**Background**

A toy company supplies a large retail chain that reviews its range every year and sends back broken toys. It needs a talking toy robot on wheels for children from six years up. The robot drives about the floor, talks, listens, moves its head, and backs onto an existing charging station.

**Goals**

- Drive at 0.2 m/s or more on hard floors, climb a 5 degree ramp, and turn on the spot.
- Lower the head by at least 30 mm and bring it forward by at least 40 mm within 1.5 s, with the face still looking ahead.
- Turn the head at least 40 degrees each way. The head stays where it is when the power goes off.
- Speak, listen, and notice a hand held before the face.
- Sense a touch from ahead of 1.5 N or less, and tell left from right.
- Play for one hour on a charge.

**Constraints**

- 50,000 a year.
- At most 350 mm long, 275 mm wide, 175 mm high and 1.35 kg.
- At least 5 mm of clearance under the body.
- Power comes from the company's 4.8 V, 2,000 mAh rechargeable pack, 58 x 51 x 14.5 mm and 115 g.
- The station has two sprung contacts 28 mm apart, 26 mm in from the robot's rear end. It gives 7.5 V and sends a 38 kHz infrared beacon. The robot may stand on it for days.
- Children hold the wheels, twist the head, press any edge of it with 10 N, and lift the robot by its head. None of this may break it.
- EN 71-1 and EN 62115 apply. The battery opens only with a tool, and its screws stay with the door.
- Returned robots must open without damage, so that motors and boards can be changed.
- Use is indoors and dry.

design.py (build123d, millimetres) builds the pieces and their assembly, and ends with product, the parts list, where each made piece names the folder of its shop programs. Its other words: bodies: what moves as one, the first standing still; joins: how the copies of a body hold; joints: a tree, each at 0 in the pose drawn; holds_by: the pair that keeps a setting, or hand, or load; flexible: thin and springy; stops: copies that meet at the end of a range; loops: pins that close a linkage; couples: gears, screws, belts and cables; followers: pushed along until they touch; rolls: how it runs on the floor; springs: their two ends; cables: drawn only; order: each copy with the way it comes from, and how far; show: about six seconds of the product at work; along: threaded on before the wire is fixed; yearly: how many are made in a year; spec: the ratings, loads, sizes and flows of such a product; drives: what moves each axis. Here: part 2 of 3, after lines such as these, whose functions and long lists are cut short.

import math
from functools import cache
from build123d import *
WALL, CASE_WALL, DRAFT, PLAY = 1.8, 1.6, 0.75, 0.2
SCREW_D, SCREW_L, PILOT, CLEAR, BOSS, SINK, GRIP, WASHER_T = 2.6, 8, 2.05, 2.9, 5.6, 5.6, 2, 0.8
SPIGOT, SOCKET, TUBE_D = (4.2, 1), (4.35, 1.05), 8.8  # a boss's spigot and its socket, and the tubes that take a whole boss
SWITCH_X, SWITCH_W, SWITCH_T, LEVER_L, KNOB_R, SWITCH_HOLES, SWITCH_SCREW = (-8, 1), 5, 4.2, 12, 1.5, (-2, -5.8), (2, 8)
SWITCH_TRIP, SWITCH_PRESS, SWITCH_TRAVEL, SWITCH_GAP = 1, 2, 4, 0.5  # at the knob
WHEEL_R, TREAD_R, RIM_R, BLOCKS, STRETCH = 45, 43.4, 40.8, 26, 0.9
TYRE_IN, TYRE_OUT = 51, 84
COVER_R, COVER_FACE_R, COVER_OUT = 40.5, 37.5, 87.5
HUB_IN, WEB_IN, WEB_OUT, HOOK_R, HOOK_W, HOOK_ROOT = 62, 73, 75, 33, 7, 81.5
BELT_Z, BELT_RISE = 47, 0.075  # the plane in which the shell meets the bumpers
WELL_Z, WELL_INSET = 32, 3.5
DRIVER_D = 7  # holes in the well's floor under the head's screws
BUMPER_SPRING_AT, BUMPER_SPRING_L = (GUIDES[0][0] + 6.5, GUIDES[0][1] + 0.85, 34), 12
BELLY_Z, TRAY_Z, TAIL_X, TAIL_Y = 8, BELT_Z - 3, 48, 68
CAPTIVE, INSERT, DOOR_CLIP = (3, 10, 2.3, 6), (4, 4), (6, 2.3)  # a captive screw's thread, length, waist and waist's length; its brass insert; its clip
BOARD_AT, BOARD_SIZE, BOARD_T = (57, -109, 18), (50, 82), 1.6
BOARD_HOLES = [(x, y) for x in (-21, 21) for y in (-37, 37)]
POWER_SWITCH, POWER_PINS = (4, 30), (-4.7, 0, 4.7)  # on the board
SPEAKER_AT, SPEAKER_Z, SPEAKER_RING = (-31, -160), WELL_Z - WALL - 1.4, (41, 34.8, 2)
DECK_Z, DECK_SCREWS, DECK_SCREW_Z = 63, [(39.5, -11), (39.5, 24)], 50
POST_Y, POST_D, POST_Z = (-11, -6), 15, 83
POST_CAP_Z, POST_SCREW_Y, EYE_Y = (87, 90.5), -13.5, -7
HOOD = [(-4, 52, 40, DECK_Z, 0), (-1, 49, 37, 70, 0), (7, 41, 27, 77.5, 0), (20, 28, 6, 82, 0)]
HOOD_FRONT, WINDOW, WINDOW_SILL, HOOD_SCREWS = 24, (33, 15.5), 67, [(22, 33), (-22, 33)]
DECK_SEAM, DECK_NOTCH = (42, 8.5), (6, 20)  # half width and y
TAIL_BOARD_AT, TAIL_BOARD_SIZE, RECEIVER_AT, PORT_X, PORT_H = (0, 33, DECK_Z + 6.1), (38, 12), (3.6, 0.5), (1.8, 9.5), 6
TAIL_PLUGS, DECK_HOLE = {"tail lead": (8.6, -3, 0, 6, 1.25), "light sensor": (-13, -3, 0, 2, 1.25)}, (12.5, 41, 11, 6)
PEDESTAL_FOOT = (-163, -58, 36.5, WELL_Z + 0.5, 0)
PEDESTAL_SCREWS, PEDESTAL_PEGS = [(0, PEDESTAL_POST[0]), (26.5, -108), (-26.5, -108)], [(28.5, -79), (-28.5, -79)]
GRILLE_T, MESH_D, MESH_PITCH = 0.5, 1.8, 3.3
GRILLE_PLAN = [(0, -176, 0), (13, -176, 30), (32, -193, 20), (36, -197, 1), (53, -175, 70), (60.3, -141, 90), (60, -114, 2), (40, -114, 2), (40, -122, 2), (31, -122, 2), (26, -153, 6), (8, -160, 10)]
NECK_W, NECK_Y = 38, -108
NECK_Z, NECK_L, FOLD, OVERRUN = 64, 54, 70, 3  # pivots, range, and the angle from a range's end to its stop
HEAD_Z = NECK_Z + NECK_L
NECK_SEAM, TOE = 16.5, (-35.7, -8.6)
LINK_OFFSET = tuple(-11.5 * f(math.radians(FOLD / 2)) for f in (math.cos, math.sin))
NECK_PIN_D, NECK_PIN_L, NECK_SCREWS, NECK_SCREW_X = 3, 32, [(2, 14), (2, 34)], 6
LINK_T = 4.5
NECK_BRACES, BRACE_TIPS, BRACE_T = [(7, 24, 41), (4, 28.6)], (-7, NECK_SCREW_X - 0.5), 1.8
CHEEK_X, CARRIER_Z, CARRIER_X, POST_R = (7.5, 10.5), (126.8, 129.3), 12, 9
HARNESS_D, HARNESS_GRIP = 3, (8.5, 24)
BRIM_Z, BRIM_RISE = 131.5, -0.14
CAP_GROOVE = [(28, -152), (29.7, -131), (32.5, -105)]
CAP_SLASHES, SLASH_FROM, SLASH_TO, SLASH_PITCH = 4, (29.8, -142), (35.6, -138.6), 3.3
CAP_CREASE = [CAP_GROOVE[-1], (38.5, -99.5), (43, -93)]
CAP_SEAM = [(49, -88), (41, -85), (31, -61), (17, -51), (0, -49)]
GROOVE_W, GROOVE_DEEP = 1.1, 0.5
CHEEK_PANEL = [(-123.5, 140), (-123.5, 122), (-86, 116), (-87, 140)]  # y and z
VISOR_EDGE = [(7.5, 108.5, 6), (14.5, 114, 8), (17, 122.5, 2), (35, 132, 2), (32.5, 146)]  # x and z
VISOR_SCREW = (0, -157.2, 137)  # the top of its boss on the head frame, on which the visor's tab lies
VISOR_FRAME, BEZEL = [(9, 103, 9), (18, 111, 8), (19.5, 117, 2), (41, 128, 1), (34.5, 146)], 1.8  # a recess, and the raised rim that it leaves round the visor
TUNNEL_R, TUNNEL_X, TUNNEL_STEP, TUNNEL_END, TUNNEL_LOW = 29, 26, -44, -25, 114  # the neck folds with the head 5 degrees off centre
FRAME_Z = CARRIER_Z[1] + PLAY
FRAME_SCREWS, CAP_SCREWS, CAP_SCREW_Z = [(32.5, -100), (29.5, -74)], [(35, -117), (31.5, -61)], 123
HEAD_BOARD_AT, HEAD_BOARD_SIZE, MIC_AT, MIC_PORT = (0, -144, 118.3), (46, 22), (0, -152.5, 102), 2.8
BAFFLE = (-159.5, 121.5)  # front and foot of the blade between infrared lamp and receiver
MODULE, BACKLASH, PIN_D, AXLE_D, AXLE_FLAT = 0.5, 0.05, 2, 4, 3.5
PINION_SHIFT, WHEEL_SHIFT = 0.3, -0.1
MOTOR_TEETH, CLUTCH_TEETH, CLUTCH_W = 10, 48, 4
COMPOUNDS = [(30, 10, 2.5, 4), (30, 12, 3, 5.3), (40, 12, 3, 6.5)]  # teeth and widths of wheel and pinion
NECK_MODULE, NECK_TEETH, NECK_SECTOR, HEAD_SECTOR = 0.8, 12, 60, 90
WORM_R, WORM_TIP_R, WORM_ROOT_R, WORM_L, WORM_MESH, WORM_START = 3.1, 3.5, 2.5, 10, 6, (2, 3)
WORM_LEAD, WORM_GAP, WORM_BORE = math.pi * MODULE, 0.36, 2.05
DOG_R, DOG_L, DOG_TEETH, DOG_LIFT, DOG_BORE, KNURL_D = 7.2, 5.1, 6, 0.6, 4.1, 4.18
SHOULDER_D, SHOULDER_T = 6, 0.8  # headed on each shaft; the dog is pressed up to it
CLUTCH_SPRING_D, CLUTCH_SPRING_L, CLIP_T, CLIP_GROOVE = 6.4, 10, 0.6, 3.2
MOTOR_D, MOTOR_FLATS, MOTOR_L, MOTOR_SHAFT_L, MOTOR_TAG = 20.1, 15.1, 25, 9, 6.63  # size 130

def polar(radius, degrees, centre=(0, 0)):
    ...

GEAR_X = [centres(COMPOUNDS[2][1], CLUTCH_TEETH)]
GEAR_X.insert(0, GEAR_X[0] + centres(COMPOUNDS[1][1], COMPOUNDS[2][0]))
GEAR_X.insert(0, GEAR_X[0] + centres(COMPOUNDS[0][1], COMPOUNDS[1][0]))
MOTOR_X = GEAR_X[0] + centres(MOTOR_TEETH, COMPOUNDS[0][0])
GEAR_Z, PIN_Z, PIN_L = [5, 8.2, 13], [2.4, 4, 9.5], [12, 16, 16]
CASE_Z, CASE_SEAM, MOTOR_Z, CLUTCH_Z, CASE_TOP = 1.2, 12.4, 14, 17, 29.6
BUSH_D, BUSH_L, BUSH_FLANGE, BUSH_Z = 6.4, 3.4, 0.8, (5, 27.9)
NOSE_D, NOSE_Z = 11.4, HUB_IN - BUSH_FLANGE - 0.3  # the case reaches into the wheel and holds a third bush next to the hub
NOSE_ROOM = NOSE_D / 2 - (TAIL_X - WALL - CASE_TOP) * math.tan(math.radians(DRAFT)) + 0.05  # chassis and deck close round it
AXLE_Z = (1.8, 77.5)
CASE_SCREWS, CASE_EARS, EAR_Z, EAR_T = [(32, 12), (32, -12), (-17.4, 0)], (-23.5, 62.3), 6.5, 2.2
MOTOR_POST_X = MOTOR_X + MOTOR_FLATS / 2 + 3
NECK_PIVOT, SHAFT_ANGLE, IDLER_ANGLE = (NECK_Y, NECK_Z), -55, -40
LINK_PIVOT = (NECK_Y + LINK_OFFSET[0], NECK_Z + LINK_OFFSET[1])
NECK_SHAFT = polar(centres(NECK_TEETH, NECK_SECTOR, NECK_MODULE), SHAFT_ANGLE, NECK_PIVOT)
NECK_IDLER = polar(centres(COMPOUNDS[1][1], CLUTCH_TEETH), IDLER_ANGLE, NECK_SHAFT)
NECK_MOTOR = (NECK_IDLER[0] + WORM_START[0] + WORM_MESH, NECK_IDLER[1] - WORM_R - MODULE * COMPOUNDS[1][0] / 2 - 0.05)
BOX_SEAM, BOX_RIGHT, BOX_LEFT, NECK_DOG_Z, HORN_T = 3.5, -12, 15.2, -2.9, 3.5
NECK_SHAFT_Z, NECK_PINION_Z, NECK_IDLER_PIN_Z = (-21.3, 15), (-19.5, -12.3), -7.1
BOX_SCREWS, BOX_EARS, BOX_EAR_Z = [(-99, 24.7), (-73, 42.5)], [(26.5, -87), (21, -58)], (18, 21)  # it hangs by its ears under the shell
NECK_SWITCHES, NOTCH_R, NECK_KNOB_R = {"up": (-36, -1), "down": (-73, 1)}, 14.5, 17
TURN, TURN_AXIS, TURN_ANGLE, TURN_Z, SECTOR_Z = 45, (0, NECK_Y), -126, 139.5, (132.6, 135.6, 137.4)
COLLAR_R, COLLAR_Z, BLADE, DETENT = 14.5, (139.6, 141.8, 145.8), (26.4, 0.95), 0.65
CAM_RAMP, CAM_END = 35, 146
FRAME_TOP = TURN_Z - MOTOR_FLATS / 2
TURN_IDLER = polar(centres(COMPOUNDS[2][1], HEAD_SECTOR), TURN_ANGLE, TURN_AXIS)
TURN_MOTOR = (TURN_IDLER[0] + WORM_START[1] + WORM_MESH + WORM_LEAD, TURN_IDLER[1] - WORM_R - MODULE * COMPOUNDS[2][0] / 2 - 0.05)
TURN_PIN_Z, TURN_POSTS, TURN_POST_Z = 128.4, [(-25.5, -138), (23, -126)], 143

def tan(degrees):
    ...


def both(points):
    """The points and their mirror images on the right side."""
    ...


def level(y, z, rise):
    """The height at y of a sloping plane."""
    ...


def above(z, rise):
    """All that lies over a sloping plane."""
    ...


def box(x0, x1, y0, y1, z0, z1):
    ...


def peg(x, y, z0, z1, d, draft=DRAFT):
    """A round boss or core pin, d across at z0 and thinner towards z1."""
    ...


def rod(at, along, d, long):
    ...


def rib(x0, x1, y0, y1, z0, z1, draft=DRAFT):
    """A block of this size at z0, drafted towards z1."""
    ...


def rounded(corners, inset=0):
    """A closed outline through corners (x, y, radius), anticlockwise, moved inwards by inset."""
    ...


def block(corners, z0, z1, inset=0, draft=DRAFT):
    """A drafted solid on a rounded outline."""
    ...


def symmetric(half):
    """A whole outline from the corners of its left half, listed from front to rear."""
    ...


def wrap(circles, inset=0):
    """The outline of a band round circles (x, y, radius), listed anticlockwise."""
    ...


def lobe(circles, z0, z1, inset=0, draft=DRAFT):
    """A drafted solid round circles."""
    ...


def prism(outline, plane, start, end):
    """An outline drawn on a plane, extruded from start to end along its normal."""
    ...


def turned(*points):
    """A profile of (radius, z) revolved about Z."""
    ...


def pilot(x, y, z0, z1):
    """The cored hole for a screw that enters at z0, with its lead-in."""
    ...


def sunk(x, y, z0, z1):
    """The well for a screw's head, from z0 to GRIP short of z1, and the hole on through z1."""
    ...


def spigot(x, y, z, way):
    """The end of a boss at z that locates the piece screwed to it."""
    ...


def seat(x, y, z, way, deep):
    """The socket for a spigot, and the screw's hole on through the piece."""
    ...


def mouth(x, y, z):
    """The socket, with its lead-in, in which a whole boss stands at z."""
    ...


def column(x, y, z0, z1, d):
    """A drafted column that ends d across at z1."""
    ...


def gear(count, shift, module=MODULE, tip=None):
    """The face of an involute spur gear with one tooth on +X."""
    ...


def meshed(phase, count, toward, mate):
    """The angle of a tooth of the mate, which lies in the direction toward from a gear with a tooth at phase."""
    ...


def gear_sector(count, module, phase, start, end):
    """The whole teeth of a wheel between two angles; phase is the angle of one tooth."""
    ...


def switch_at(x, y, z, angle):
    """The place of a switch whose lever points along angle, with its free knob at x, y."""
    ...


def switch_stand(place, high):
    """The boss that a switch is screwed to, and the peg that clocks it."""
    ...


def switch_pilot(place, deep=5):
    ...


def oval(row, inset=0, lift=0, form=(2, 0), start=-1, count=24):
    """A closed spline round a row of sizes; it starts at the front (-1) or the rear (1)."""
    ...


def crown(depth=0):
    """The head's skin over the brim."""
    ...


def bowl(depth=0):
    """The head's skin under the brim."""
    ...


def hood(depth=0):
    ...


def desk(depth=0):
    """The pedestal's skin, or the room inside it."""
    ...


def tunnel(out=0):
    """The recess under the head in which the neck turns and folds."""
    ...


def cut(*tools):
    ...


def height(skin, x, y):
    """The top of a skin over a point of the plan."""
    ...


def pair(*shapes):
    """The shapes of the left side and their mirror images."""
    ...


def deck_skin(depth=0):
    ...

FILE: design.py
def make_deck():
    hole_x, hole_y, *hole = DECK_HOLE
    with BuildPart() as deck:
        add(deck_skin() & above(TRAY_Z, BELT_RISE))
        cut(deck_skin(WALL))
        add(peg(0, POST_SCREW_Y, POST_Z - 0.5, POST_CAP_Z[0] - 1.5, BOSS + 1, 0) + peg(0, POST_SCREW_Y, POST_Z - 1, POST_Z - 5.5, BOSS))
        cut(*[box(-half, half, y - wide / 2, y + wide / 2, DECK_Z - deep, DECK_Z) for (half, y), wide, deep in ((DECK_SEAM, GROOVE_W, GROOVE_DEEP), (DECK_NOTCH, 2.4, 0.7))])
        # Bosses, the tongues that hold the drives' noses down, and holes for screws and plugs
        add([column(x, y, DECK_Z - 1, DECK_SCREW_Z, BOSS) for x, y in both(DECK_SCREWS)])
        tongue = rib(TAIL_X - WALL - 0.15, TAIL_X - 0.25, PLAY - NOSE_ROOM, NOSE_ROOM - PLAY, level(NOSE_ROOM, TRAY_Z, BELT_RISE) + 0.1, WHEEL_R + 3.5)
        add(pair(tongue - rod((40, 0, WHEEL_R), (1, 0, 0), 2 * NOSE_ROOM, 15)))
        cut(*[pilot(x, y, DECK_SCREW_Z, DECK_Z - WALL) for x, y in both(DECK_SCREWS)], pilot(0, POST_SCREW_Y, POST_CAP_Z[0] - 1.5, POST_Z - 5.51), peg(0, EYE_Y, POST_Z - 3, POST_Z, 5.6, 0))
        with BuildSketch(Plane.XY.offset(DECK_Z)):
            with Locations(*HOOD_SCREWS):
                Circle(CLEAR / 2)
            with Locations(*both([(hole_x, hole_y)])):
                RectangleRounded(*hole, 1)
        extrude(amount=-WALL, mode=Mode.SUBTRACT)
    return deck.part


def make_post_cap():
    low, high = POST_CAP_Z
    with BuildPart() as cap:
        add(peg(0, POST_Y[0], low, high, POST_D, 2))
        fillet(cap.edges().group_by(Axis.Z)[-1], 1)
        add(peg(0, POST_SCREW_Y, low, low - 1.5, BOSS + 2, 0))
        cut(sunk(0, POST_SCREW_Y, high, low - 1.5), peg(0, EYE_Y, low, high, 3.1, 0), peg(0, EYE_Y, low, low + 1.6, 4, 0))
    return cap.part


def window_arch(out, start, end):
    face = Face(Plane.XZ.offset(-start) * Pos(0, DECK_Z) * Wire.make_ellipse(WINDOW[0] + out, WINDOW[1] + out))
    return Solid.extrude(face, (0, end - start, 0)) & box(-50, 50, start - 1, end + 1, WINDOW_SILL - out, 100)


def ports(start=HOOD[2][1], end=HOOD[0][1] + 1):
    """The openings through which the two receivers see the dock."""
    near, far = PORT_X
    z = TAIL_BOARD_AT[2] + RECEIVER_AT[1]
    outline = [(near, z - PORT_H / 2, 1.5), (far, z - PORT_H / 2, 1.5), (far, z + PORT_H / 2, 1.5), (near, z + PORT_H / 2, 1.5)]
    wires = [Plane.XZ.offset(-y) * rounded(outline, (start - y) * tan(1)) for y in (start, end)]
    return pair(Solid.make_loft(wires, ruled=True))


def make_hood():
    (_, y, z), (wide, high) = TAIL_BOARD_AT, TAIL_BOARD_SIZE
    with BuildPart() as cover:
        add(hood())
        cut(hood(WALL), window_arch(0, HOOD_FRONT - 1, HOOD_FRONT + WALL + 1))
        # Bosses, the slotted ribs that hold the tail board, and the rib between its receivers
        guides = pair(rib(wide / 2 - 1.6, HOOD_SCREWS[0][0], y - 1.6, y + BOARD_T + 1.6, DECK_Z, 90, -0.55))
        add([one & hood(WALL / 2) for one in (*[column(x, y, 90, DECK_Z, BOSS) for x, y in HOOD_SCREWS], *guides, rib(-0.6, 0.6, y + BOARD_T + 1, 60, DECK_Z, 90, -0.55))])
        cut(*[pilot(x, y, DECK_Z, DECK_Z + 11) for x, y in HOOD_SCREWS], *ports(), rib(-wide / 2 - 0.3, wide / 2 + 0.3, y - 0.22, y + BOARD_T + 0.22, DECK_Z, z + high / 2 + 0.1, 0.55))
    return cover.part


WINDOW_AT = Location((0, HOOD_FRONT + WALL + 0.12, DECK_Z), (-DRAFT, 0, 0))


def make_tail_window():
    with BuildPart() as pane:
        add([Pos(0, 0, -DECK_Z) * window_arch(*sizes) for sizes in ((1, 0, 1), (-0.2, -1.2, 0))])
    return pane.part


def neck_slot():
    half = NECK_W / 2 + 0.6
    side = [(half, NECK_Y + TOE[0] - 1), (half, NECK_Y + 9), (half + 1.6, NECK_Y + 9), (half + 1.6, NECK_Y + half)]
    return block([*side, (5 - half, NECK_Y + half), (5 - half, NECK_Y + 26), (-half, NECK_Y + 26), *[(-x, y) for x, y in [(half, NECK_Y + half), *side[::-1]]]], 85, 53)


def make_pedestal():
    foot = PEDESTAL_FOOT[3]
    with BuildPart() as pedestal:
        add(desk())
        add(Solid.make_loft([oval(PEDESTAL_FOOT, form=(2.6, 0)), oval(PEDESTAL_FOOT, 0.05, 1.2, (2.6, 0)), oval(PEDESTAL_FOOT, 1.2, 2.4, (2.6, 0))], ruled=True))
        cut(desk(WALL), neck_slot())
        add([(column(x, y, 80, WELL_Z, BOSS) & desk(WALL / 2)) + column(x, y, foot + 2, WELL_Z, BOSS) for x, y in PEDESTAL_SCREWS])
        cut(*[pilot(x, y, WELL_Z, WELL_Z + (17 if y < NECK_Y else 22)) for x, y in PEDESTAL_SCREWS])
        # Pegs that locate it, and the way of the driver past its foot
        add([peg(x, y, foot + 0.5, WELL_Z - WALL, CLEAR - 0.05, 2) for x, y in PEDESTAL_PEGS])
        cut(*[peg(x, y, foot, foot + 3, DRIVER_D, 0) for x, y in both(CAP_SCREWS[:1])])
    return pedestal.part


def grille_corners():
    return symmetric(GRILLE_PLAN[1:])


@cache
def grille_holes():
    """A staggered pattern over the grille, with a plain margin."""
    field = Face(rounded(grille_corners(), MESH_D / 2 + 1.2))
    spots = [((i + j % 2 / 2) * MESH_PITCH, -196 + j * MESH_PITCH * math.sin(math.radians(60))) for j in range(35) for i in range(23)]
    left = [spot for spot in spots if field.is_inside(spot)]
    return left + [(-x, y) for x, y in left if x]


def make_grille():
    with BuildPart() as grille:
        sheet = Face(rounded(grille_corners()), [Wire.make_circle(MESH_D / 2, Plane((x, y, 0))) for x, y in grille_holes()])
        extrude(sheet, GRILLE_T, dir=(0, 0, 1))
    return grille.part


def make_speaker_ring():
    outer, inner, thick = SPEAKER_RING
    return coil(outer, (outer - inner) / 2, thick)


def make_tyre():
    """Modelled along the axle, about its middle. Its bore is 2 % under the rim, which stretches it."""
    half = (TYRE_OUT - TYRE_IN) / 2
    with BuildPart() as tyre:
        with BuildSketch(Plane.XZ):
            side = [(TREAD_R + 0.1, 0.5), (TREAD_R + 1.1, 0.6), (TREAD_R + 1.1, 1.6), (TREAD_R + 0.2, 1.8), (TREAD_R - 0.3, half - 0.8), (TREAD_R - 1, half)]
            Polygon((RIM_R - STRETCH + 0.15, -half), *[(r, -z) for r, z in side[::-1]], *side, (RIM_R - STRETCH - 0.15, half), align=None)
        revolve(axis=Axis.Z)
        rows = [(way * z0, way * z1, shift + (way < 0) / 2) for z0, z1, shift in ((2.8, 8.4, 0), (10.4, 15.6, 0.5)) for way in (1, -1)]
        add([Rot(0, 0, (k + shift) * 360 / BLOCKS) * Rot(0, 90, 0) * rib(-z0, -z1, -3.2, 3.2, TREAD_R - 0.9, WHEEL_R - 0.08, 12) for z0, z1, shift in rows for k in range(BLOCKS)])
        cut(*[Rot(0, 0, 60 * k) * rib(RIM_R - 2, RIM_R + 1.1, -1.3, 1.3, -half, half, 0.55) for k in range(6)])  # keyways
    return tyre.part


def d_bore(z0, z1):
    return peg(0, 0, z0, z1, AXLE_D + 0.04, 0) & box(-5, AXLE_FLAT - AXLE_D / 2 + 0.03, -5, 5, z0, z1)


def make_rim():
    """ but for its edge."""
    low, high, barrel = TYRE_IN - 1.2, TYRE_OUT, RIM_R - WALL
    with BuildPart() as rim:
        with BuildSketch(Plane.XZ):
            Polygon((barrel + 0.25, low), (RIM_R + 1.6, low), (RIM_R + 1.6, TYRE_IN), (RIM_R + 0.17, TYRE_IN), (RIM_R - 0.15, high), (barrel, high), (barrel - 0.15, WEB_OUT), (0, WEB_OUT),
                    (0, HUB_IN), (3.9, HUB_IN), (4.1, WEB_IN), (barrel - 0.15, WEB_IN), align=None)
        revolve(axis=Axis.Z)
        add([Rot(0, 0, 60 * k) * rib(RIM_R - 1, RIM_R + 1.05, -1.25, 1.25, TYRE_IN, high - 1, 0.55) for k in range(6)])
        add([Rot(0, 0, 45 + 90 * k) * rib(3.2, barrel + 0.6, -0.6, 0.6, WEB_IN + 0.5, WEB_IN - 7) for k in range(4)])
        cut(d_bore(HUB_IN, WEB_OUT), *[Rot(0, 0, 90 * k) * box(HOOK_R - 3, HOOK_R + 0.05, -HOOK_W / 2 - PLAY, HOOK_W / 2 + PLAY, WEB_IN, WEB_OUT) for k in range(4)])
    return rim.part


def make_wheel_cover():
    face, skirt = COVER_OUT - WALL, RIM_R - WALL - PLAY
    with BuildPart() as cover:
        with BuildSketch(Plane.XZ):
            Polygon((0, COVER_OUT), (0, face), (skirt - 2.2, face), (skirt - 1.3, TYRE_OUT), (skirt - 1.2, TYRE_OUT - 2), (skirt - 0.2, TYRE_OUT - 2), (skirt, TYRE_OUT), (COVER_R, TYRE_OUT), (COVER_R, TYRE_OUT + 0.8), (COVER_FACE_R, COVER_OUT), align=None)
        revolve(axis=Axis.Z)
        # Four hooks that snap behind the rim's web
        hook = Wire.make_polygon([(HOOK_R - 1.5, face + 0.5), (HOOK_R - 1.2, WEB_IN - 3), (HOOK_R - 0.3, WEB_IN - 3), (HOOK_R + 0.7, WEB_IN - 0.6), (HOOK_R + 0.7, WEB_IN - 0.05), (HOOK_R, WEB_IN - 0.05),
                                  (HOOK_R, HOOK_ROOT), (HOOK_R + 0.75, HOOK_ROOT), (HOOK_R + 0.85, face + 0.5)])
        add([Rot(0, 0, 90 * k) * (prism(hook, Plane.XZ, -5, 5) & rib(0, 50, -HOOK_W / 2, HOOK_W / 2, face + 0.5, WEB_IN - 4)) for k in range(4)])
    return cover.part


def make_motor_pinion():
    with BuildPart() as pinion:
        extrude(gear(MOTOR_TEETH, PINION_SHIFT, tip=3.07), 4, dir=(0, 0, 1))
        cut(peg(0, 0, 0, 4, 1.94, 0))
    return pinion.part


def compound(wheel, pinion, wheel_w, pinion_w):
    """A wheel and a pinion in one, to run on a 2 mm pin."""
    with BuildPart() as pair:
        extrude(gear(wheel, WHEEL_SHIFT), wheel_w, dir=(0, 0, 1))
        extrude(Pos(0, 0, wheel_w) * gear(pinion, PINION_SHIFT), pinion_w, dir=(0, 0, 1))
        cut(peg(0, 0, 0, wheel_w + pinion_w, PIN_D + 0.12, 0))
    return pair.part


def make_first_gear():
    return compound(*COMPOUNDS[0])


def make_second_gear():
    return compound(*COMPOUNDS[1])


def make_third_gear():
    return compound(*COMPOUNDS[2])


def ratchet(out, outer):
    """The face teeth of the overload clutch, with flanks of 45 degrees."""
    foot, crest = 1.1 + DOG_LIFT + 2 * out, 0.8
    tooth = Wire.make_polygon([(-foot, -0.3), (foot, -0.3), (crest, DOG_LIFT + 2 * out), (-crest, DOG_LIFT + 2 * out)])
    return [Rot(0, 0, k * 360 / DOG_TEETH) * prism(tooth, Plane.YZ, 4.2 - 4 * out, outer) for k in range(DOG_TEETH)]


def make_clutch_gear():
    with BuildPart() as wheel:
        extrude(gear(CLUTCH_TEETH, WHEEL_SHIFT), CLUTCH_W, dir=(0, 0, 1))
        cut(peg(0, 0, 0, 2, 19.6, 3))
        add([peg(0, 0, 2.5, -0.4, 7.6, 0), *[Pos(0, 0, CLUTCH_W) * tooth for tooth in ratchet(0, DOG_R - 0.4)]])
        cut(peg(0, 0, -1, CLUTCH_W, AXLE_D + PLAY, 0))
    return wheel.part


def make_clutch_dog():
    with BuildPart() as dog:
        add(turned((DOG_BORE / 2 + 0.3, 0), (DOG_R, 0), (DOG_R, 2.8), (3.9, 2.8), (3.8, DOG_L), (DOG_BORE / 2, DOG_L), (DOG_BORE / 2, 0.4)))
        cut(*ratchet(0.03, DOG_R + 1))
    return dog.part


def make_bush():
    with BuildPart() as bush:
        bore = (AXLE_D + PLAY) / 2
        add(turned((bore, 0), (BUSH_D / 2 + 1, 0), (BUSH_D / 2 + 1, BUSH_FLANGE), (bore + 0.3, BUSH_FLANGE), (bore, BUSH_FLANGE - 0.3)))
        add(turned((bore, 0), (bore, -BUSH_L), (BUSH_D / 2 - 0.3, -BUSH_L), (BUSH_D / 2, 0.5 - BUSH_L), (BUSH_D / 2, 0)))
    return bush.part


AXLE_GROOVES = [CLUTCH_Z - 0.4 - CLUTCH_SPRING_L - CLIP_T, WEB_OUT + 0.05]
AXLE_SHOULDER = CLUTCH_Z + CLUTCH_W + DOG_L
AXLE_KNURLS = [(CLUTCH_Z + CLUTCH_W + 0.7, AXLE_SHOULDER)]
SHAFT_GROOVES = [NECK_DOG_Z + CLUTCH_W + 0.4 + CLUTCH_SPRING_L, NECK_PINION_Z[0] - 0.05 - CLIP_T]
SHAFT_SHOULDER = NECK_DOG_Z - DOG_L - SHOULDER_T
SHAFT_KNURLS = [(SHAFT_SHOULDER + SHOULDER_T, NECK_DOG_Z - 0.7)]
SHAFT_FLAT = NECK_PINION_Z[1]


def shaft_profile(ends, grooves, knurls, shoulder):
    """The outline of a 4 mm shaft with grooves for DIN 6799 clips and a knurl and a shoulder for the clutch's dog."""
    r, steps = AXLE_D / 2, []
    for start, end, radius in sorted([(z - 0.025, z + CLIP_T + 0.025, CLIP_GROOVE / 2) for z in grooves] + [(*knurl, KNURL_D / 2) for knurl in knurls] + [(shoulder, shoulder + SHOULDER_T, SHOULDER_D / 2)]):
        steps = (steps[:-1] if steps[-1:] == [(r, start)] else steps + [(r, start)]) + [(radius, start), (radius, end), (r, end)]
    return [(0, ends[0]), (r - 0.3, ends[0]), (r, ends[0] + 0.3), *steps, (r, ends[1] - 0.3), (r - 0.3, ends[1]), (0, ends[1])]


def make_axle():
    with BuildPart() as axle:
        add(turned(*shaft_profile(AXLE_Z, AXLE_GROOVES, AXLE_KNURLS, AXLE_SHOULDER)))
        cut(box(AXLE_FLAT - AXLE_D / 2, 5, -5, 5, HUB_IN, AXLE_Z[1]))
    return axle.part


def make_neck_shaft():
    with BuildPart() as shaft:
        add(turned(*shaft_profile(NECK_SHAFT_Z, SHAFT_GROOVES, SHAFT_KNURLS, SHAFT_SHOULDER)))
        cut(box(AXLE_FLAT - AXLE_D / 2, 5, -5, 5, NECK_SHAFT_Z[0], SHAFT_FLAT))
    return shaft.part


def coil(outer, wire, long):
    with BuildPart() as spring:
        with BuildSketch():
            Circle(outer / 2)
            Circle(outer / 2 - wire, mode=Mode.SUBTRACT)
        extrude(amount=long)
    return spring.part


# Outer diameter, wire, fitted length, free length, active coils. Each spring is drawn as the tube that it fills
WHEEL_SPRING = (CLUTCH_SPRING_D, 0.7, CLUTCH_SPRING_L, 13.6, 4)  # 14 N with the teeth lifted: with their friction the wheel slips at 0.15 to 0.2 N m
NECK_SPRING = (CLUTCH_SPRING_D, 0.5, CLUTCH_SPRING_L, 14.4, 4)  # 3.8 N with the teeth lifted: the neck slips at 0.2 to 0.3 N m
BUMPER_SPRING = (5, 0.3, BUMPER_SPRING_L, 17.5, 9)


def make_wheel_clutch_spring():
    return coil(*WHEEL_SPRING[:3])


def make_neck_clutch_spring():
    return coil(*NECK_SPRING[:3])


def make_bumper_spring():
    return coil(*BUMPER_SPRING[:3])


CASE_PLAN = [(0, 0, 14.8), (MOTOR_X - 2, 0, 12.4)]
CASE_DOME = [(0, 0, 14.8), (GEAR_X[2], 0, 12.9), (GEAR_X[1], 0, 6.1), (GEAR_X[2], 0, 12.9)]


def pin_seat(x, y, z0, z1):
    return Pos(x, y, z0) * turned((0, 0), (PIN_D / 2 + 0.3, 0), (PIN_D / 2 + 0.01, math.copysign(0.4, z1 - z0)), (PIN_D / 2 + 0.01, z1 - z0), (0, z1 - z0))


def case_ear_holes():
    return [rod((x, -3, EAR_Z), (0, 1, 0), CLEAR, 6) for x in CASE_EARS]


def make_inner_drive_case():
    floor = CASE_Z + CASE_WALL
    with BuildPart() as case:
        add([lobe(CASE_PLAN, CASE_SEAM, CASE_Z), rib(CASE_EARS[0] - 3.2, CASE_EARS[1] + 3.2, -EAR_T / 2 - 0.057, EAR_T / 2 + 0.057, CASE_SEAM, CASE_Z, 0.55)])
        cut(lobe(CASE_PLAN, CASE_SEAM, floor, CASE_WALL))
        add([peg(x, y, CASE_SEAM, CASE_Z, BOSS) for x, y in CASE_SCREWS] + [peg(x, y, CASE_SEAM, CASE_SEAM + 1, 4.2, 0) for x, y in CASE_SCREWS])
        add([column(x, 0, floor - 0.5, z - PLAY, d) for x, z, d in zip(GEAR_X, GEAR_Z, (4.6, 3.8, 4.6))] + [peg(0, 0, floor - 0.5, BUSH_Z[0], BUSH_D + 3.2, 0)])
        cut(*[pilot(x, y, CASE_SEAM + 1, floor) for x, y in CASE_SCREWS], *[pin_seat(x, 0, z - PLAY, foot - 0.1) for x, z, foot in zip(GEAR_X, GEAR_Z, PIN_Z)],
            peg(0, 0, CASE_Z, BUSH_Z[0], BUSH_D - 0.06, 0), peg(GEAR_X[2], 0, CASE_Z, PIN_Z[2] - 1.5, 2.2), *case_ear_holes())
    return case.part


def can(out, z0, z1, draft=0):
    """The section of a 130 motor with its flats towards X."""
    return peg(0, 0, z0, z1, MOTOR_D + 2 * out, draft) & rib(-MOTOR_FLATS / 2 - out, MOTOR_FLATS / 2 + out, -20, 20, z0, z1, draft or 1e-6)


def nose_bore():
    """The seats of two bushes, and the drafted way between them."""
    r, grip, deep = BUSH_D / 2 - 0.03, BUSH_L - 0.45, BUSH_L + 0.3
    inner, outer = BUSH_Z[1], NOSE_Z
    return turned((0, inner), (r, inner), (r, inner + grip), (r - 0.02, inner + deep), (r - 0.35, inner + deep), (r - 0.05, outer - deep), (r, outer - grip), (r, outer), (0, outer))


def make_outer_drive_case():
    ceiling, motor = CASE_TOP - CASE_WALL, Pos(MOTOR_X, 0, 0)
    tops = [z + wheel + pinion + PLAY for z, (_, _, wheel, pinion) in zip(GEAR_Z, COMPOUNDS)]
    with BuildPart() as case:
        add([lobe(CASE_PLAN, CASE_SEAM, MOTOR_Z), lobe(CASE_DOME, CASE_SEAM, CASE_TOP, 0.1), motor * can(1.62, CASE_SEAM, MOTOR_Z + 10, DRAFT), peg(0, 0, CASE_TOP - 0.5, NOSE_Z, NOSE_D)])
        add(rib(-0.9, 0.9, -NOSE_D / 2 - 2.4, NOSE_D / 2 + 2.4, CASE_TOP - 0.5, TAIL_X - WALL - 0.45))  # its ends stop against the inside of the tail
        add([peg(x, y, CASE_SEAM, CASE_SEAM + 1 + GRIP, BOSS + 0.8, 0) for x, y in CASE_SCREWS] + [peg(GEAR_X[0], 0, MOTOR_Z - 0.5, MOTOR_Z + 2, 4.4, 0), column(MOTOR_POST_X, 0, CASE_SEAM, MOTOR_Z + MOTOR_L, BOSS - 0.4)])
        cut(lobe(CASE_DOME, CASE_SEAM, ceiling, CASE_WALL), motor * can(0.17, MOTOR_Z + 10, MOTOR_Z, 0.55))
        add([column(x, 0, ceiling + 0.5, z, 4.4) for x, z in zip(GEAR_X[1:], tops[1:])] + [peg(GEAR_X[0], 0, CASE_SEAM + 0.5, tops[0], 4.4, 0), peg(0, 0, ceiling + 0.5, BUSH_Z[1], BUSH_D + 3.2, 0)])
        cut(*[pin_seat(x, 0, z, foot + long + 0.2) for x, z, foot, long in zip(GEAR_X, tops, PIN_Z, PIN_L)], nose_bore(), peg(MOTOR_X, 0, CASE_SEAM, MOTOR_Z, 6.3, 0),
            *[peg(x, y, CASE_SEAM, CASE_SEAM + 1.05, 4.35, 0) + peg(x, y, CASE_SEAM, MOTOR_Z + 3, CLEAR, 0) for x, y in CASE_SCREWS],
            pilot(MOTOR_POST_X, 0, MOTOR_Z + MOTOR_L, MOTOR_Z + MOTOR_L - 10), peg(MOTOR_POST_X, 0, CASE_SEAM, MOTOR_Z + MOTOR_L - 11.5, 2.7), peg(GEAR_X[1], 0, CASE_TOP, PIN_Z[1] + PIN_L[1] + 1.6, 2.2))
    return case.part


def make_worm():
    """Right-handed, one start; a groove faces +X at WORM_MESH."""
    flank = (WORM_TIP_R + 0.1 - WORM_ROOT_R) * tan(20)
    section = Face(Wire.make_polygon([(r, 0, z) for r, z in ((WORM_ROOT_R, -WORM_GAP / 2), (WORM_TIP_R + 0.1, -WORM_GAP / 2 - flank), (WORM_TIP_R + 0.1, WORM_GAP / 2 + flank), (WORM_ROOT_R, WORM_GAP / 2))]))
    groove = Solid.sweep(section, Edge.make_helix(WORM_LEAD, WORM_LEAD, WORM_R), is_frenet=True)
    with BuildPart() as worm:
        add(Rot(0, 0, 37) * turned((WORM_BORE / 2, 0), (WORM_TIP_R, 0), (WORM_TIP_R, WORM_L), (WORM_BORE / 2 + 0.125, WORM_L), (WORM_BORE / 2, WORM_L - 0.125)))
        for k in range(-5, 4):
            cut(Pos(0, 0, WORM_MESH + k * WORM_LEAD) * groove)
    return worm.part


def make_neck_pinion():
    wide = NECK_PINION_Z[1] - NECK_PINION_Z[0]
    with BuildPart() as pinion:
        extrude(gear(NECK_TEETH, PINION_SHIFT, NECK_MODULE), wide, dir=(0, 0, 1))
        cut(d_bore(0, wide))
    return pinion.part


def gearbox_rooms(end, out=0):
    """The rooms of one half of the neck gearbox, from the seam to end; grown by out they are its outside."""
    face, axis = NECK_MOTOR
    flat = MOTOR_FLATS / 2 + 0.13
    motor_end = max(end, BOX_SEAM - MOTOR_D / 2 - 0.1 - out) if end < BOX_SEAM else end
    return [lobe([(*NECK_SHAFT, 13.1), (*NECK_IDLER, 8.5)], BOX_SEAM, end, -out, 0.55), rib(face - 13 - out, face - 1.5, axis - 4.2 - out, axis + 7, BOX_SEAM, end + math.copysign(5, BOX_SEAM - end), 0.55),
            rib(face - 0.13 - out, face + MOTOR_L + 0.2 + out, axis - flat - out, axis + flat + out, BOX_SEAM, motor_end, 0.55)]


def motor_notches(way):
    """Room for the neck motor's boss, and for its tags and leads."""
    face, axis = NECK_MOTOR
    return [rib(face - 3, face + 1, axis - 3.7, axis + 3.7, BOX_SEAM, BOX_SEAM + way * 3.7), rib(face + MOTOR_L - 1, face + MOTOR_L + 4, axis - 3.3, axis + 3.3, BOX_SEAM, BOX_SEAM + way * 8)]


def gearbox_ear_holes(side):
    """The sockets for the shell's spigots, and the screws' holes."""
    low, high = BOX_EAR_Z
    return [rod((y, high - SOCKET[1], side * x), (0, 1, 0), SOCKET[0], 12) + rod((y, low - 1, side * x), (0, 1, 0), CLEAR, 4) for x, y in BOX_EARS]


def neck_switch_at(name):
    """The lever points at the neck's pivot, and its knob stands in the cover's notch."""
    angle, way = NECK_SWITCHES[name]
    return switch_at(*polar(way * (KNOB_R - SWITCH_PRESS), angle + 90, polar(NECK_KNOB_R, angle, NECK_PIVOT)), BOX_LEFT, angle + 180)


def gearbox_half(end):
    """One half of the neck gearbox, with the horn that carries column and link."""
    way = math.copysign(1, end - BOX_SEAM)
    floor, hub = end - way * CASE_WALL, way * CHEEK_X[1]
    idler_z = BOX_SEAM + COMPOUNDS[1][2] / 2 - (sum(COMPOUNDS[1][2:]) if way < 0 else 0) + way * PLAY
    shaft_z = (SHAFT_GROOVES[0] + CLIP_T if way > 0 else SHAFT_SHOULDER) + way * PLAY
    with BuildPart() as half:
        add(gearbox_rooms(end, CASE_WALL))
        add(lobe([(*LINK_PIVOT, 4.2), (NECK_SHAFT[0] - 6, NECK_SHAFT[1] + 10, 5.5), (*NECK_PIVOT, 5)], BOX_SEAM, BOX_SEAM + way * HORN_T))
        add(peg(*NECK_PIVOT, BOX_SEAM, hub, 8.4))
        add([peg(x, y, BOX_SEAM, BOX_SEAM + way * (GRIP + 1 if way > 0 else 10), BOSS + 0.8) for x, y in BOX_SCREWS])
        for x, y in BOX_EARS:
            slope = abs(way * x - BOX_SEAM) * tan(0.55)
            foot, tip = BOX_EAR_Z[0] - slope, way * (x + 3.6)
            add(rib(y - 5, y + 5, foot, BOX_EAR_Z[1] + slope, BOX_SEAM, tip, 0.55))
            add([rib(y + side * 3, y + side * 5, foot, BOX_EAR_Z[0] + 9, BOX_SEAM, tip, 0.55) for side in (1, -1)])
        if way > 0:
            add(peg(*LINK_PIVOT, BOX_SEAM, hub, 7.6))
        else:
            # The stop under the column's rear wall
            add(rib(NECK_Y + NECK_W / 2 - 2.6, NECK_Y + NECK_W / 2 + 0.4, NECK_Z - 12, NECK_Z - NECK_W / 2 * tan(OVERRUN) + 0.05, BOX_SEAM, end, 0.55))
        cut(*gearbox_rooms(floor), *motor_notches(way))
        add([column(*NECK_IDLER, floor + way / 2, idler_z, 4.6), peg(*NECK_SHAFT, floor + way / 2, shaft_z, AXLE_D + 3.6, 0)])
        cut(pin_seat(*NECK_IDLER, idler_z, BOX_SEAM - 2.6 + way * 8.2), peg(*NECK_IDLER, end, BOX_SEAM - 2.6 + way * 9.6, 2.2), peg(*NECK_SHAFT, shaft_z, end, AXLE_D + PLAY, 0), *gearbox_ear_holes(way),
            *[peg(*at, BOX_SEAM, hub, NECK_PIN_D + 0.12, 0) for at in (NECK_PIVOT, LINK_PIVOT)], peg(*NECK_PIVOT, BOX_SEAM, hub - way * 4.5, NECK_PIN_D + 0.5, 0.55))
        if way > 0:
            for place in map(neck_switch_at, NECK_SWITCHES):
                add([place * peg(SWITCH_HOLES[1], 0, -0.5, -6, 4), place * peg(SWITCH_HOLES[0], 0, 0, 2, 1.95, 3)])
                cut(switch_pilot(place))
            cut(*[peg(x, y, BOX_SEAM, BOX_SEAM + 1.05, 4.35, 0) + peg(x, y, BOX_SEAM, BOX_SEAM + GRIP + 1, CLEAR, 0) for x, y in BOX_SCREWS], *[peg(x, y, BOX_SEAM + GRIP + 1, end, SINK, -DRAFT) for x, y in BOX_SCREWS])
        else:
            add([peg(x, y, BOX_SEAM, BOX_SEAM + 1, 4.2, 0) for x, y in BOX_SCREWS])
            cut(*[pilot(x, y, BOX_SEAM + 1, BOX_SEAM - 8.4) for x, y in BOX_SCREWS])
    return half.part


def make_left_neck_case():
    return gearbox_half(BOX_LEFT)


def make_right_neck_case():
    return gearbox_half(BOX_RIGHT)


# The column is modelled about its lower pivot: X to the rear, Y up, Z to the robot's left.
# Inside the head its side walls cover the ends of the link's upper pin through the whole fold
NECK_TOP = [(NECK_W / 2, 30, 0), (2, NECK_L + 7, 7), (-12, NECK_L + 7, 3), (-NECK_W / 2, NECK_L, 0)]


def neck_room(depth):
    """The inside of the column and the air under its toe and over its rear wall, depth inside its walls. The side wall is as thick as the cover."""
    half, land = NECK_W / 2, NECK_TOP[0][1] + depth - 0.3
    rear = [(30, WALL - depth), (half - depth, WALL - depth), (half - depth, land), (45, land), (45, 75)]
    return block([(-45, -35), (30, -35), *rear, (depth - half, 75), (depth - half, -4.2 - depth * 0.75), (-45, -10.8 - depth)], NECK_SEAM, depth - WALL - NECK_SEAM, draft=0.55)


def neck_bosses(root):
    """The bosses and blind bores of the two pivot pins in one side wall; the pins are shut in between the walls."""
    seat, tip = (math.copysign(x, root) for x in (NECK_PIN_L / 2 + 0.1, CHEEK_X[1] + PLAY))
    return [column(0, y, root, tip, 7.4) for y in (0, NECK_L)], [peg(0, y, tip, seat, NECK_PIN_D - 0.03, 0) for y in (0, NECK_L)]


def make_neck_column():
    half = NECK_W / 2
    sector = gear_sector(NECK_SECTOR, NECK_MODULE, SHAFT_ANGLE + 180 / NECK_SECTOR, SHAFT_ANGLE - FOLD - 9, SHAFT_ANGLE + 11)
    bosses, bores = neck_bosses(1 - half)
    with BuildPart() as neck:
        add(block([(TOE[0] + 0.6, TOE[1] - 2.6), (half - 4, TOE[1] - 2.6), (half, -1), *NECK_TOP, (-half, -4.4), TOE], NECK_SEAM, -half, draft=0.55))
        cut(neck_room(WALL), box(-50, 0.9 - half, -20, 70, -half, -NECK_SEAM))
        # Gear sector, bosses, screw tubes, and the diagonal ribs that brace the open column against a twist of the head
        add(peg(0, 0, -NECK_SEAM, -half, NECK_W - 2, 0))
        front, rear = ([(side * (half - 1.9), y) for y in heights] for side, heights in zip((-1, 1), NECK_BRACES))
        for k, tube in enumerate(NECK_SCREWS):
            add([lobe([(*tube, BRACE_T / 2), (*foot, BRACE_T / 2)], 1 - half, tip, draft=0.55) for feet, tip in zip((front[k:k + 2], rear[k:]), BRACE_TIPS) for foot in feet])
        add([lobe([(*foot, 1), (0, NECK_L, 1)], 1 - half, -CARRIER_X - 0.5) for foot in (rear[1], NECK_SCREWS[1])])
        extrude(Pos(0, 0, -half) * (sector - Face(Wire.make_circle(17))), 3, dir=(0, 0, 1))
        add(bosses + [column(x, y, 1 - half, NECK_SCREW_X, SINK + 2.6) for x, y in NECK_SCREWS])
        cut(*bores, *[sunk(x, y, -half, NECK_SCREW_X) for x, y in NECK_SCREWS])
    return neck.part


def make_neck_cover():
    half = NECK_W / 2
    bosses, bores = neck_bosses(half - 1)
    with BuildPart() as cover:
        with BuildSketch(Plane.XY.offset(NECK_SEAM)):
            add(Face(rounded([(-half, 0), (half, 0), *NECK_TOP])))
            Circle(half)
            # The notch for the switches' knobs
            start, end = NECK_SWITCHES["down"][0] - FOLD, NECK_SWITCHES["up"][0]
            add(Face(Wire.make_polygon([(0, 0), polar(40, start), polar(40, (start + end) / 2), polar(40, end)])), mode=Mode.SUBTRACT)
            Circle(NOTCH_R)
        extrude(amount=half - NECK_SEAM)
        add(bosses + [column(x, y, half - 1, NECK_SCREW_X, BOSS) for x, y in NECK_SCREWS])
        add([column(HARNESS_GRIP[0] + side * (HARNESS_D / 2 + 1.1), HARNESS_GRIP[1], half - 1, 8, 2.2) for side in (1, -1)])  # a fork that grips the harness
        cut(*bores, *[pilot(x, y, NECK_SCREW_X, NECK_SEAM + 0.5) for x, y in NECK_SCREWS])
    return cover.part

def make_levelling_link():
    """Modelled about its lower eye."""
    side = BOX_SEAM - HORN_T - PLAY
    with BuildPart() as link:
        add(lobe([(0, 0, 3.4), (0, NECK_L, 3.4)], side, side - LINK_T, draft=0))
        add([peg(0, 0, side - 2, side - 6, 6.6), peg(0, NECK_L, side - 2, PLAY - CHEEK_X[0], 6.6), peg(0, NECK_L, side - 1, CHEEK_X[0] - PLAY, 6.6)])
        cut(*[peg(0, y, -10, 10, NECK_PIN_D - 0.06, 0) for y in (0, NECK_L)])
    return link.part


def carrier_pins():
    return [rod((-14, y, HEAD_Z + z), (1, 0, 0), NECK_PIN_D + 0.12, 28) for y, z in ((0, 0), LINK_OFFSET)]


def detent(out, z0, z1):
    """The nose on the sector's blade, or the notch that takes it in the post."""
    tip = POST_R - 0.08 - DETENT - out
    return prism(Wire.make_polygon([(0, tip), (1.2, tip + 1.2), (-1.2, tip + 1.2)]), Plane.XY, z0, z1)


def make_head_carrier():
    """Modelled about the axis on which the head turns."""
    low, high = CARRIER_Z
    top = COLLAR_Z[0]
    side = wrap([(LINK_OFFSET[0], HEAD_Z + LINK_OFFSET[1], 4), (0, HEAD_Z, 4.5), (5, low + 3, 3), (-11, low + 3, 3)])
    with BuildPart() as carrier:
        add([block(symmetric([(CARRIER_X, -15, 2), (CARRIER_X, 12, 8)]), low, high, draft=0), peg(0, 0, high, top, 2 * POST_R, 0.55)])
        add([rib(way * (CHEEK_X[0] - 0.1), way * (CHEEK_X[1] + 0.1), -20, 20, low, 100, 0.55) & prism(side, Plane.YZ, -15, 15) for way in (1, -1)])
        cut(peg(0, 0, low, top, 2 * POST_R - 3.4, 0.55), *carrier_pins())
        add([peg(0, 0, top, low, BOSS), rib(-POST_R + 1, POST_R - 1, -0.9, 0.9, top, low), rib(-0.9, 0.9, -POST_R + 1, 0, top, low)] + [box(x - 1, x + 1, -0.65, 0.65, top - 0.5, top + 1.5) for x in (-6, 6)])
        cut(pilot(0, 0, top, low + 1), detent(0.07, SECTOR_Z[1] - PLAY, top))
    return carrier.part


TURN_PHASE = meshed(-90, COMPOUNDS[2][1], TURN_ANGLE + 180, HEAD_SECTOR)


def make_head_sector():
    """The toothed sector round which the head's pinion walks. Its blade leaves the post's notch at about 0.12 N m when a hand
    twists the head, and drops in again when the motor has run the head against its stop."""
    low, plate, top = SECTOR_Z
    (span, thick), back, hub_top = BLADE, POST_R + 0.1, COLLAR_Z[0] - PLAY
    teeth = gear_sector(HEAD_SECTOR, MODULE, TURN_PHASE, TURN_ANGLE - TURN - 13, TURN_ANGLE + TURN + 13)
    with BuildPart() as sector:
        extrude(Pos(0, 0, low) * teeth, top - low, dir=(0, 0, 1))
        # Solid ends keep the pinion on the teeth
        add([prism(Wire.make_polygon([(0, 0), *[polar(MODULE * (HEAD_SECTOR / 2 + 1), TURN_ANGLE + way * (TURN + past)) for past in (10.7, 17)]]), Plane.XY, low, top) for way in (1, -1)])
        cut(peg(0, 0, low, plate, 40, 0))
        add(lobe([(0, 0, POST_R + 2.5), *[(side * (span / 2 + 0.4), back + thick - 1.5, 1.5) for side in (1, -1)]], plate, hub_top, draft=0))
        cut(peg(0, 0, plate, hub_top, 2 * POST_R + 0.1, 0), prism(rounded(symmetric([(POST_R - 0.5, 2), (span / 2, back, 0.5)])), Plane.XY, plate, hub_top))
        add(detent(0, plate, hub_top))
    return sector.part


def centre_cam():
    """A lobe whose ramp holds the switch's knob just at its tripping point when the head is centred."""
    high = COLLAR_R + SWITCH_GAP + SWITCH_PRESS
    touch = Vector(*polar(KNOB_R + 0.02, -90 - CAM_RAMP, (0, COLLAR_R + SWITCH_GAP + KNOB_R + SWITCH_TRIP)))
    along = Vector(*polar(1, 180 - CAM_RAMP))
    foot, crest = (touch + along * (math.sqrt(touch.dot(along) ** 2 + r * r - touch.length ** 2) - touch.dot(along)) for r in (COLLAR_R - 0.2, high))
    rest = Wire.make_polygon([polar(high, CAM_END), polar(COLLAR_R - 1.8, CAM_END), (0, COLLAR_R - 1.8), foot, crest], close=False)
    return Face(Wire([Edge.make_three_point_arc(crest, polar(high, 120), polar(high, CAM_END)), *rest.edges()]))


def make_head_collar():
    """Keeps head and sector on the post and carries the cam of the centre switch."""
    low, high, top = COLLAR_Z
    with BuildPart() as collar:
        with BuildSketch(Plane.XY.offset(low)):
            Circle(COLLAR_R)
        extrude(amount=high - low)
        extrude(Pos(0, 0, low) * centre_cam(), 4, dir=(0, 0, 1))
        add([rib(x - 0.8, x + 0.8, -12, 10.5, high - 0.5, top) for x in (-3.9, 3.9)])
        # Screw hole, keyways, and a slot into which the harness is laid
        cut(peg(0, 0, low, top, CLEAR, 0), *[box(x - 1.05, x + 1.05, -0.7, 0.7, low, top) for x in (-6, 6)], lobe([(0, 5.3, 2), (20, 5.3, 2)], top, low - 0.01))
    return collar.part


def stroke(points):
    """A narrow upright band along a line in plan, for a groove."""
    line = Edge.make_spline([Vector(*p) for p in points])
    sides = [[line.position_at(k / 12) + line.tangent_at(k / 12).rotate(Axis.Z, 90) * way * GROOVE_W / 2 for k in range(13)] for way in (1, -1)]
    band = Wire([Edge.make_spline(sides[0]), Edge.make_line(sides[0][-1], sides[1][-1]), Edge.make_spline(sides[1][::-1]), Edge.make_line(sides[1][0], sides[0][0])])
    return prism(band, Plane.XY, 115, 170)


def make_head_cap():
    seam = stroke(CAP_SEAM + [(-x, y) for x, y in CAP_SEAM[-2::-1]])
    slashes = [lobe([(side * x, y + k * SLASH_PITCH, GROOVE_W / 2) for x, y in (SLASH_FROM, SLASH_TO)], 135, 165, draft=0) for k in range(CAP_SLASHES) for side in (1, -1)]
    with BuildPart() as cap:
        add(crown())
        cut(*[groove - crown(GROOVE_DEEP) for groove in (seam, stroke(CAP_GROOVE), stroke([(-x, y) for x, y in CAP_GROOVE]), *slashes)])
        cut(*[stroke([(side * x, y) for x, y in CAP_CREASE]) - crown(GROOVE_DEEP / 2) for side in (1, -1)])
        cut(crown(2))
        # Bosses whose ends enter the lower shell
        add([(column(x, y, 160, CAP_SCREW_Z, BOSS) & crown(1.2)) + column(x, y, 134, CAP_SCREW_Z, BOSS) for x, y in both(CAP_SCREWS)])
        cut(*[pilot(x, y, CAP_SCREW_Z, min(height(crown(), x, y) - 3, CAP_SCREW_Z + 20)) for x, y in both(CAP_SCREWS)])
    return cap.part


def face_opening(edge, out=0, start=-175, end=-128):
    """An outline of the face, drawn from the front."""
    return prism(rounded(symmetric(edge), -out), Plane.XZ, -end, -start)


def cheek_panels():
    outline = rounded([(y, z, 1) for y, z in CHEEK_PANEL])
    return [prism(outline, Plane.YZ, side * 30, side * 60) & bowl(-0.5) for side in (1, -1)]


def cheek_seams():
    """The fine line under and behind each cheek panel."""
    (front, top), *_ = CHEEK_PANEL
    band = Face(rounded([(y, z, 1) for y, z in CHEEK_PANEL], -GROOVE_W)) - Face(rounded([(y, z, 1) for y, z in CHEEK_PANEL], -0.1))
    return [(Solid.extrude((Plane.YZ.offset(side * 30) * band).face(), (side * 30, 0, 0)) & box(-70, 70, front + 1, 0, 100, top)) - bowl(0.25) for side in (1, -1)]


def board_guides():
    _, y, z = HEAD_BOARD_AT
    wide, high = HEAD_BOARD_SIZE
    return [(rib(side * (wide / 2 - 1.6), side * (wide / 2 + 2), y - BOARD_T - 2, y + 2, 95, z + high / 2 - 3, 0.55) & bowl(1)) for side in (1, -1)]


def make_lower_head_shell():
    x, y, z = HEAD_BOARD_AT
    wide, high = HEAD_BOARD_SIZE
    with BuildPart() as shell:
        add([bowl(), *cheek_panels()])
        cut(face_opening(VISOR_FRAME) - face_opening(VISOR_EDGE, BEZEL, -180, -120) - bowl(0.9), *cheek_seams())
        cut(bowl(2.1) - tunnel(CASE_WALL))
        cut(tunnel(), face_opening(VISOR_EDGE, end=-143))
        # Screw tubes and bosses, the board's guides and the microphone's cup
        add([column(x, y, 95, CAP_SCREW_Z + 1, SINK + 2.6) & bowl(1) for x, y in both(CAP_SCREWS)])
        add([((column(x, y, 95, FRAME_Z, BOSS) & bowl(1)) + column(x, y, 115, FRAME_Z, BOSS)) - tunnel(0.5) + spigot(x, y, FRAME_Z, 1) for x, y in both(FRAME_SCREWS)])
        add(board_guides() + [peg(*MIC_AT[:2], 95, MIC_AT[2] + 4, 11) & bowl(1)])
        cut(*[sunk(x, y, 95, CAP_SCREW_Z) + mouth(x, y, CAP_SCREW_Z) for x, y in both(CAP_SCREWS)], *[pilot(x, y, FRAME_Z + SPIGOT[1], FRAME_Z - 15) for x, y in both(FRAME_SCREWS)],
            rib(-wide / 2 - 0.3, wide / 2 + 0.3, y - BOARD_T - 0.28, y + 0.28, z + high / 2, z - high / 2, 0.55), peg(*MIC_AT[:2], MIC_AT[2] + 4, MIC_AT[2], 8, 0), peg(*MIC_AT[:2], 90, MIC_AT[2], MIC_PORT, 0))
    return shell.part


def make_visor():
    x, y, z = VISOR_SCREW
    with BuildPart() as visor:
        add(bowl(2.2) & face_opening(VISOR_EDGE, 2, end=-141.5))
        cut(bowl(3.9), above(BRIM_Z, BRIM_RISE))
        # The tab for its screw, with a slot that is open to the rear
        add(box(x - 6, x + 6, -165, y + 2.9, z, z + GRIP) & bowl(3))
        cut(lobe([(x, y, CLEAR / 2), (x, y + 6, CLEAR / 2)], z - 1, z + GRIP + 1, draft=0))
    return visor.part


TURN_SWITCH_AT = switch_at(0, NECK_Y + COLLAR_R + SWITCH_GAP + KNOB_R, COLLAR_Z[0] + PLAY, 180)


def make_head_frame():
    """Roof of the neck's recess, bearing of the head and bed of its motor."""
    top, (x, y), pinion_z = FRAME_TOP, TURN_MOTOR, TURN_Z - 1.5 - COMPOUNDS[2][3] - PLAY
    plan = symmetric([(23, -150, 3), (30.8, -134, 6), (30.8, -106, 1), (36, -104, 2), (36, -96, 2), (33, -88, 10), (33, -70, 2), (TUNNEL_X + 1.8, -66, 2), (TUNNEL_X + 1.8, TUNNEL_STEP + 1.8, 4)])
    with BuildPart() as frame:
        add(block(plan, FRAME_Z, top, draft=0))
        add([peg(*TURN_AXIS, top, SECTOR_Z[1] - PLAY, 2 * POST_R + 4), peg(*TURN_IDLER, FRAME_Z + 0.5, TURN_PIN_Z - 1.2, 4.6, 0)])
        add([column(*at, top - 0.5, TURN_POST_Z, BOSS) for at in TURN_POSTS])
        add([rib(x + k, x + k + way * 1.6, y - 6, y + 6, top, TURN_Z - 3.8) for k, way in ((-0.05, -1), (MOTOR_L + 0.05, 1))])
        add([switch_stand(TURN_SWITCH_AT, TURN_SWITCH_AT.position.Z - top + 0.5), rib(-0.8, 0.8, BAFFLE[0], HEAD_BOARD_AT[1] - BOARD_T - 0.3, FRAME_Z, BAFFLE[1]), box(-3, 3, BAFFLE[0] - 0.1, -149, FRAME_Z, top),
             column(*VISOR_SCREW[:2], top - 0.5, VISOR_SCREW[2], BOSS)])
        # Stop lugs that meet the sides of the carrier
        add([Location((*TURN_AXIS, 0), side * (TURN + OVERRUN)) * box(side * CARRIER_X, side * (CARRIER_X + 9), -14, -7.5, CARRIER_Z[0] + PLAY, FRAME_Z + 0.5) for side in (1, -1)])
        cut(peg(*TURN_AXIS, FRAME_Z, SECTOR_Z[1], 2 * POST_R + PLAY, 0.55), peg(*TURN_IDLER, pinion_z, top, 8.4, 0), pin_seat(*TURN_IDLER, pinion_z, TURN_PIN_Z - 0.1), switch_pilot(TURN_SWITCH_AT),
            *[seat(*at, FRAME_Z, 1, top - FRAME_Z) for at in both(FRAME_SCREWS)], *[pilot(*at, TURN_POST_Z, top) for at in TURN_POSTS], pilot(*VISOR_SCREW, top - 1.4))
    return frame.part


def gear_cover_rooms():
    """What the gear cover leaves free for the motor and the worm."""
    x, y = TURN_MOTOR
    return [rib(x - 1, x + 40, y - MOTOR_D / 2 - 0.13, y + MOTOR_D / 2 + 0.13, TURN_POST_Z - 5, TURN_Z + MOTOR_FLATS / 2, 0.55), box(x - 14, x, y - 4.2, y + 4.2, 130, TURN_POST_Z + 0.6)]


def make_head_gear_cover():
    """Holds the motor down and carries the top of the gear's pin."""
    x, y = TURN_MOTOR
    with BuildPart() as cover:
        add(lobe([(*TURN_POSTS[0], 4), (x + 3, y - 7, 5), (x + 13, y - 7, 5), (*TURN_POSTS[1], 4), (*TURN_IDLER, 5)], TURN_POST_Z, TURN_POST_Z + GRIP, draft=0))
        add([rib(x + 2, x + 14, y - MOTOR_D / 2 - 1.7, y + MOTOR_D / 2 + 1.7, TURN_POST_Z, end) for end in (TURN_POST_Z - 4, TURN_Z + MOTOR_FLATS / 2 + 1.5)])
        add([peg(*TURN_IDLER, TURN_POST_Z + 0.5, TURN_Z + 1.5 + PLAY, 4.6, 0), peg(*TURN_IDLER, TURN_POST_Z + 1, TURN_POST_Z + 3, 4.6, 0)])
        cut(*gear_cover_rooms(), pin_seat(*TURN_IDLER, TURN_Z + 1.5 + PLAY, TURN_PIN_Z + PIN_L[2] + 0.2), *[peg(*at, TURN_POST_Z, TURN_POST_Z + GRIP, CLEAR, 0) for at in TURN_POSTS])
    return cover.part


def make_microphone_boot():
    with BuildPart() as boot:
        add(turned((MIC_PORT / 2, 0), (4.08, 0), (4.08, 4), (2.85, 4), (2.85, 1), (MIC_PORT / 2, 1)))
    return boot.part


def make_main_board():
    with BuildPart() as board:
        with BuildSketch():
            RectangleRounded(*BOARD_SIZE, 2)
            with Locations(*BOARD_HOLES):
                Circle(CLEAR / 2, mode=Mode.SUBTRACT)
            with Locations(*[(POWER_SWITCH[0] + x, POWER_SWITCH[1]) for x in POWER_PINS]):
                Circle(0.8, mode=Mode.SUBTRACT)
        extrude(amount=BOARD_T)
    return board.part


def plain_board(size):
    with BuildPart() as board:
        with BuildSketch():
            RectangleRounded(*size, 1)
        extrude(amount=BOARD_T)
    return board.part


def make_head_board():
    return plain_board(HEAD_BOARD_SIZE)


def make_tail_board():
    return plain_board(TAIL_BOARD_SIZE)


# Bought parts
def pan_screw(d, long):
    with BuildPart() as screw:
        add(turned((0, -long), (0.1 * d, -long), (d / 2, 0.8 * d - long), (d / 2, 0), (0.94 * d, 0), (0.94 * d, 0.48 * d), (0.64 * d, 0.83 * d), (0, 0.83 * d)))
        cut(*[Rot(0, 0, turn) * box(-0.46 * d, 0.46 * d, -0.12 * d, 0.12 * d, 0.4 * d, d) for turn in (0, 90)])
    return screw.part


def make_screw():
    return pan_screw(SCREW_D, SCREW_L)


def make_switch_screw():
    return pan_screw(*SWITCH_SCREW)


def make_door_screw():
    """An M3 pan head screw with a waist on which its clip slides."""
    d, long, waist, waist_l = CAPTIVE
    with BuildPart() as screw:
        add(turned((0, -long), (d / 2 - 0.3, -long), (d / 2, 0.3 - long), (d / 2, -waist_l), (waist / 2, -waist_l), (waist / 2, 0), (2.8, 0), (2.8, 1.4), (1.9, 2.4), (0, 2.4)))
        cut(*[Rot(0, 0, turn) * box(-1.4, 1.4, -0.35, 0.35, 1.2, 3) for turn in (0, 90)])
    return screw.part


def make_door_insert():
    d, long = INSERT
    with BuildPart() as insert:
        add(turned((CAPTIVE[0] / 2, 0), (CAPTIVE[0] / 2, -long), (d / 2, -long), (d / 2, 0)))
    return insert.part


def make_washer():
    """ISO 7093 M3."""
    return coil(9, 2.9, WASHER_T)


def dowel(d, long):
    with BuildPart() as pin:
        Cylinder(d / 2, long, align=(Align.CENTER, Align.CENTER, Align.MIN))
        chamfer(pin.edges().filter_by(GeomType.CIRCLE), d / 10)
    return pin.part


def e_clip(outer, groove):
    with BuildPart() as clip:
        with BuildSketch():
            Circle(outer / 2)
            Circle(groove / 2, mode=Mode.SUBTRACT)
            Polygon((0.6, -0.4 * groove), (4, -groove / 2), (4, groove / 2), (0.6, 0.4 * groove), align=None, mode=Mode.SUBTRACT)
        extrude(amount=CLIP_T)
    return clip.part


def make_clip():
    return e_clip(7, CLIP_GROOVE)


def make_door_clip():
    return e_clip(*DOOR_CLIP)
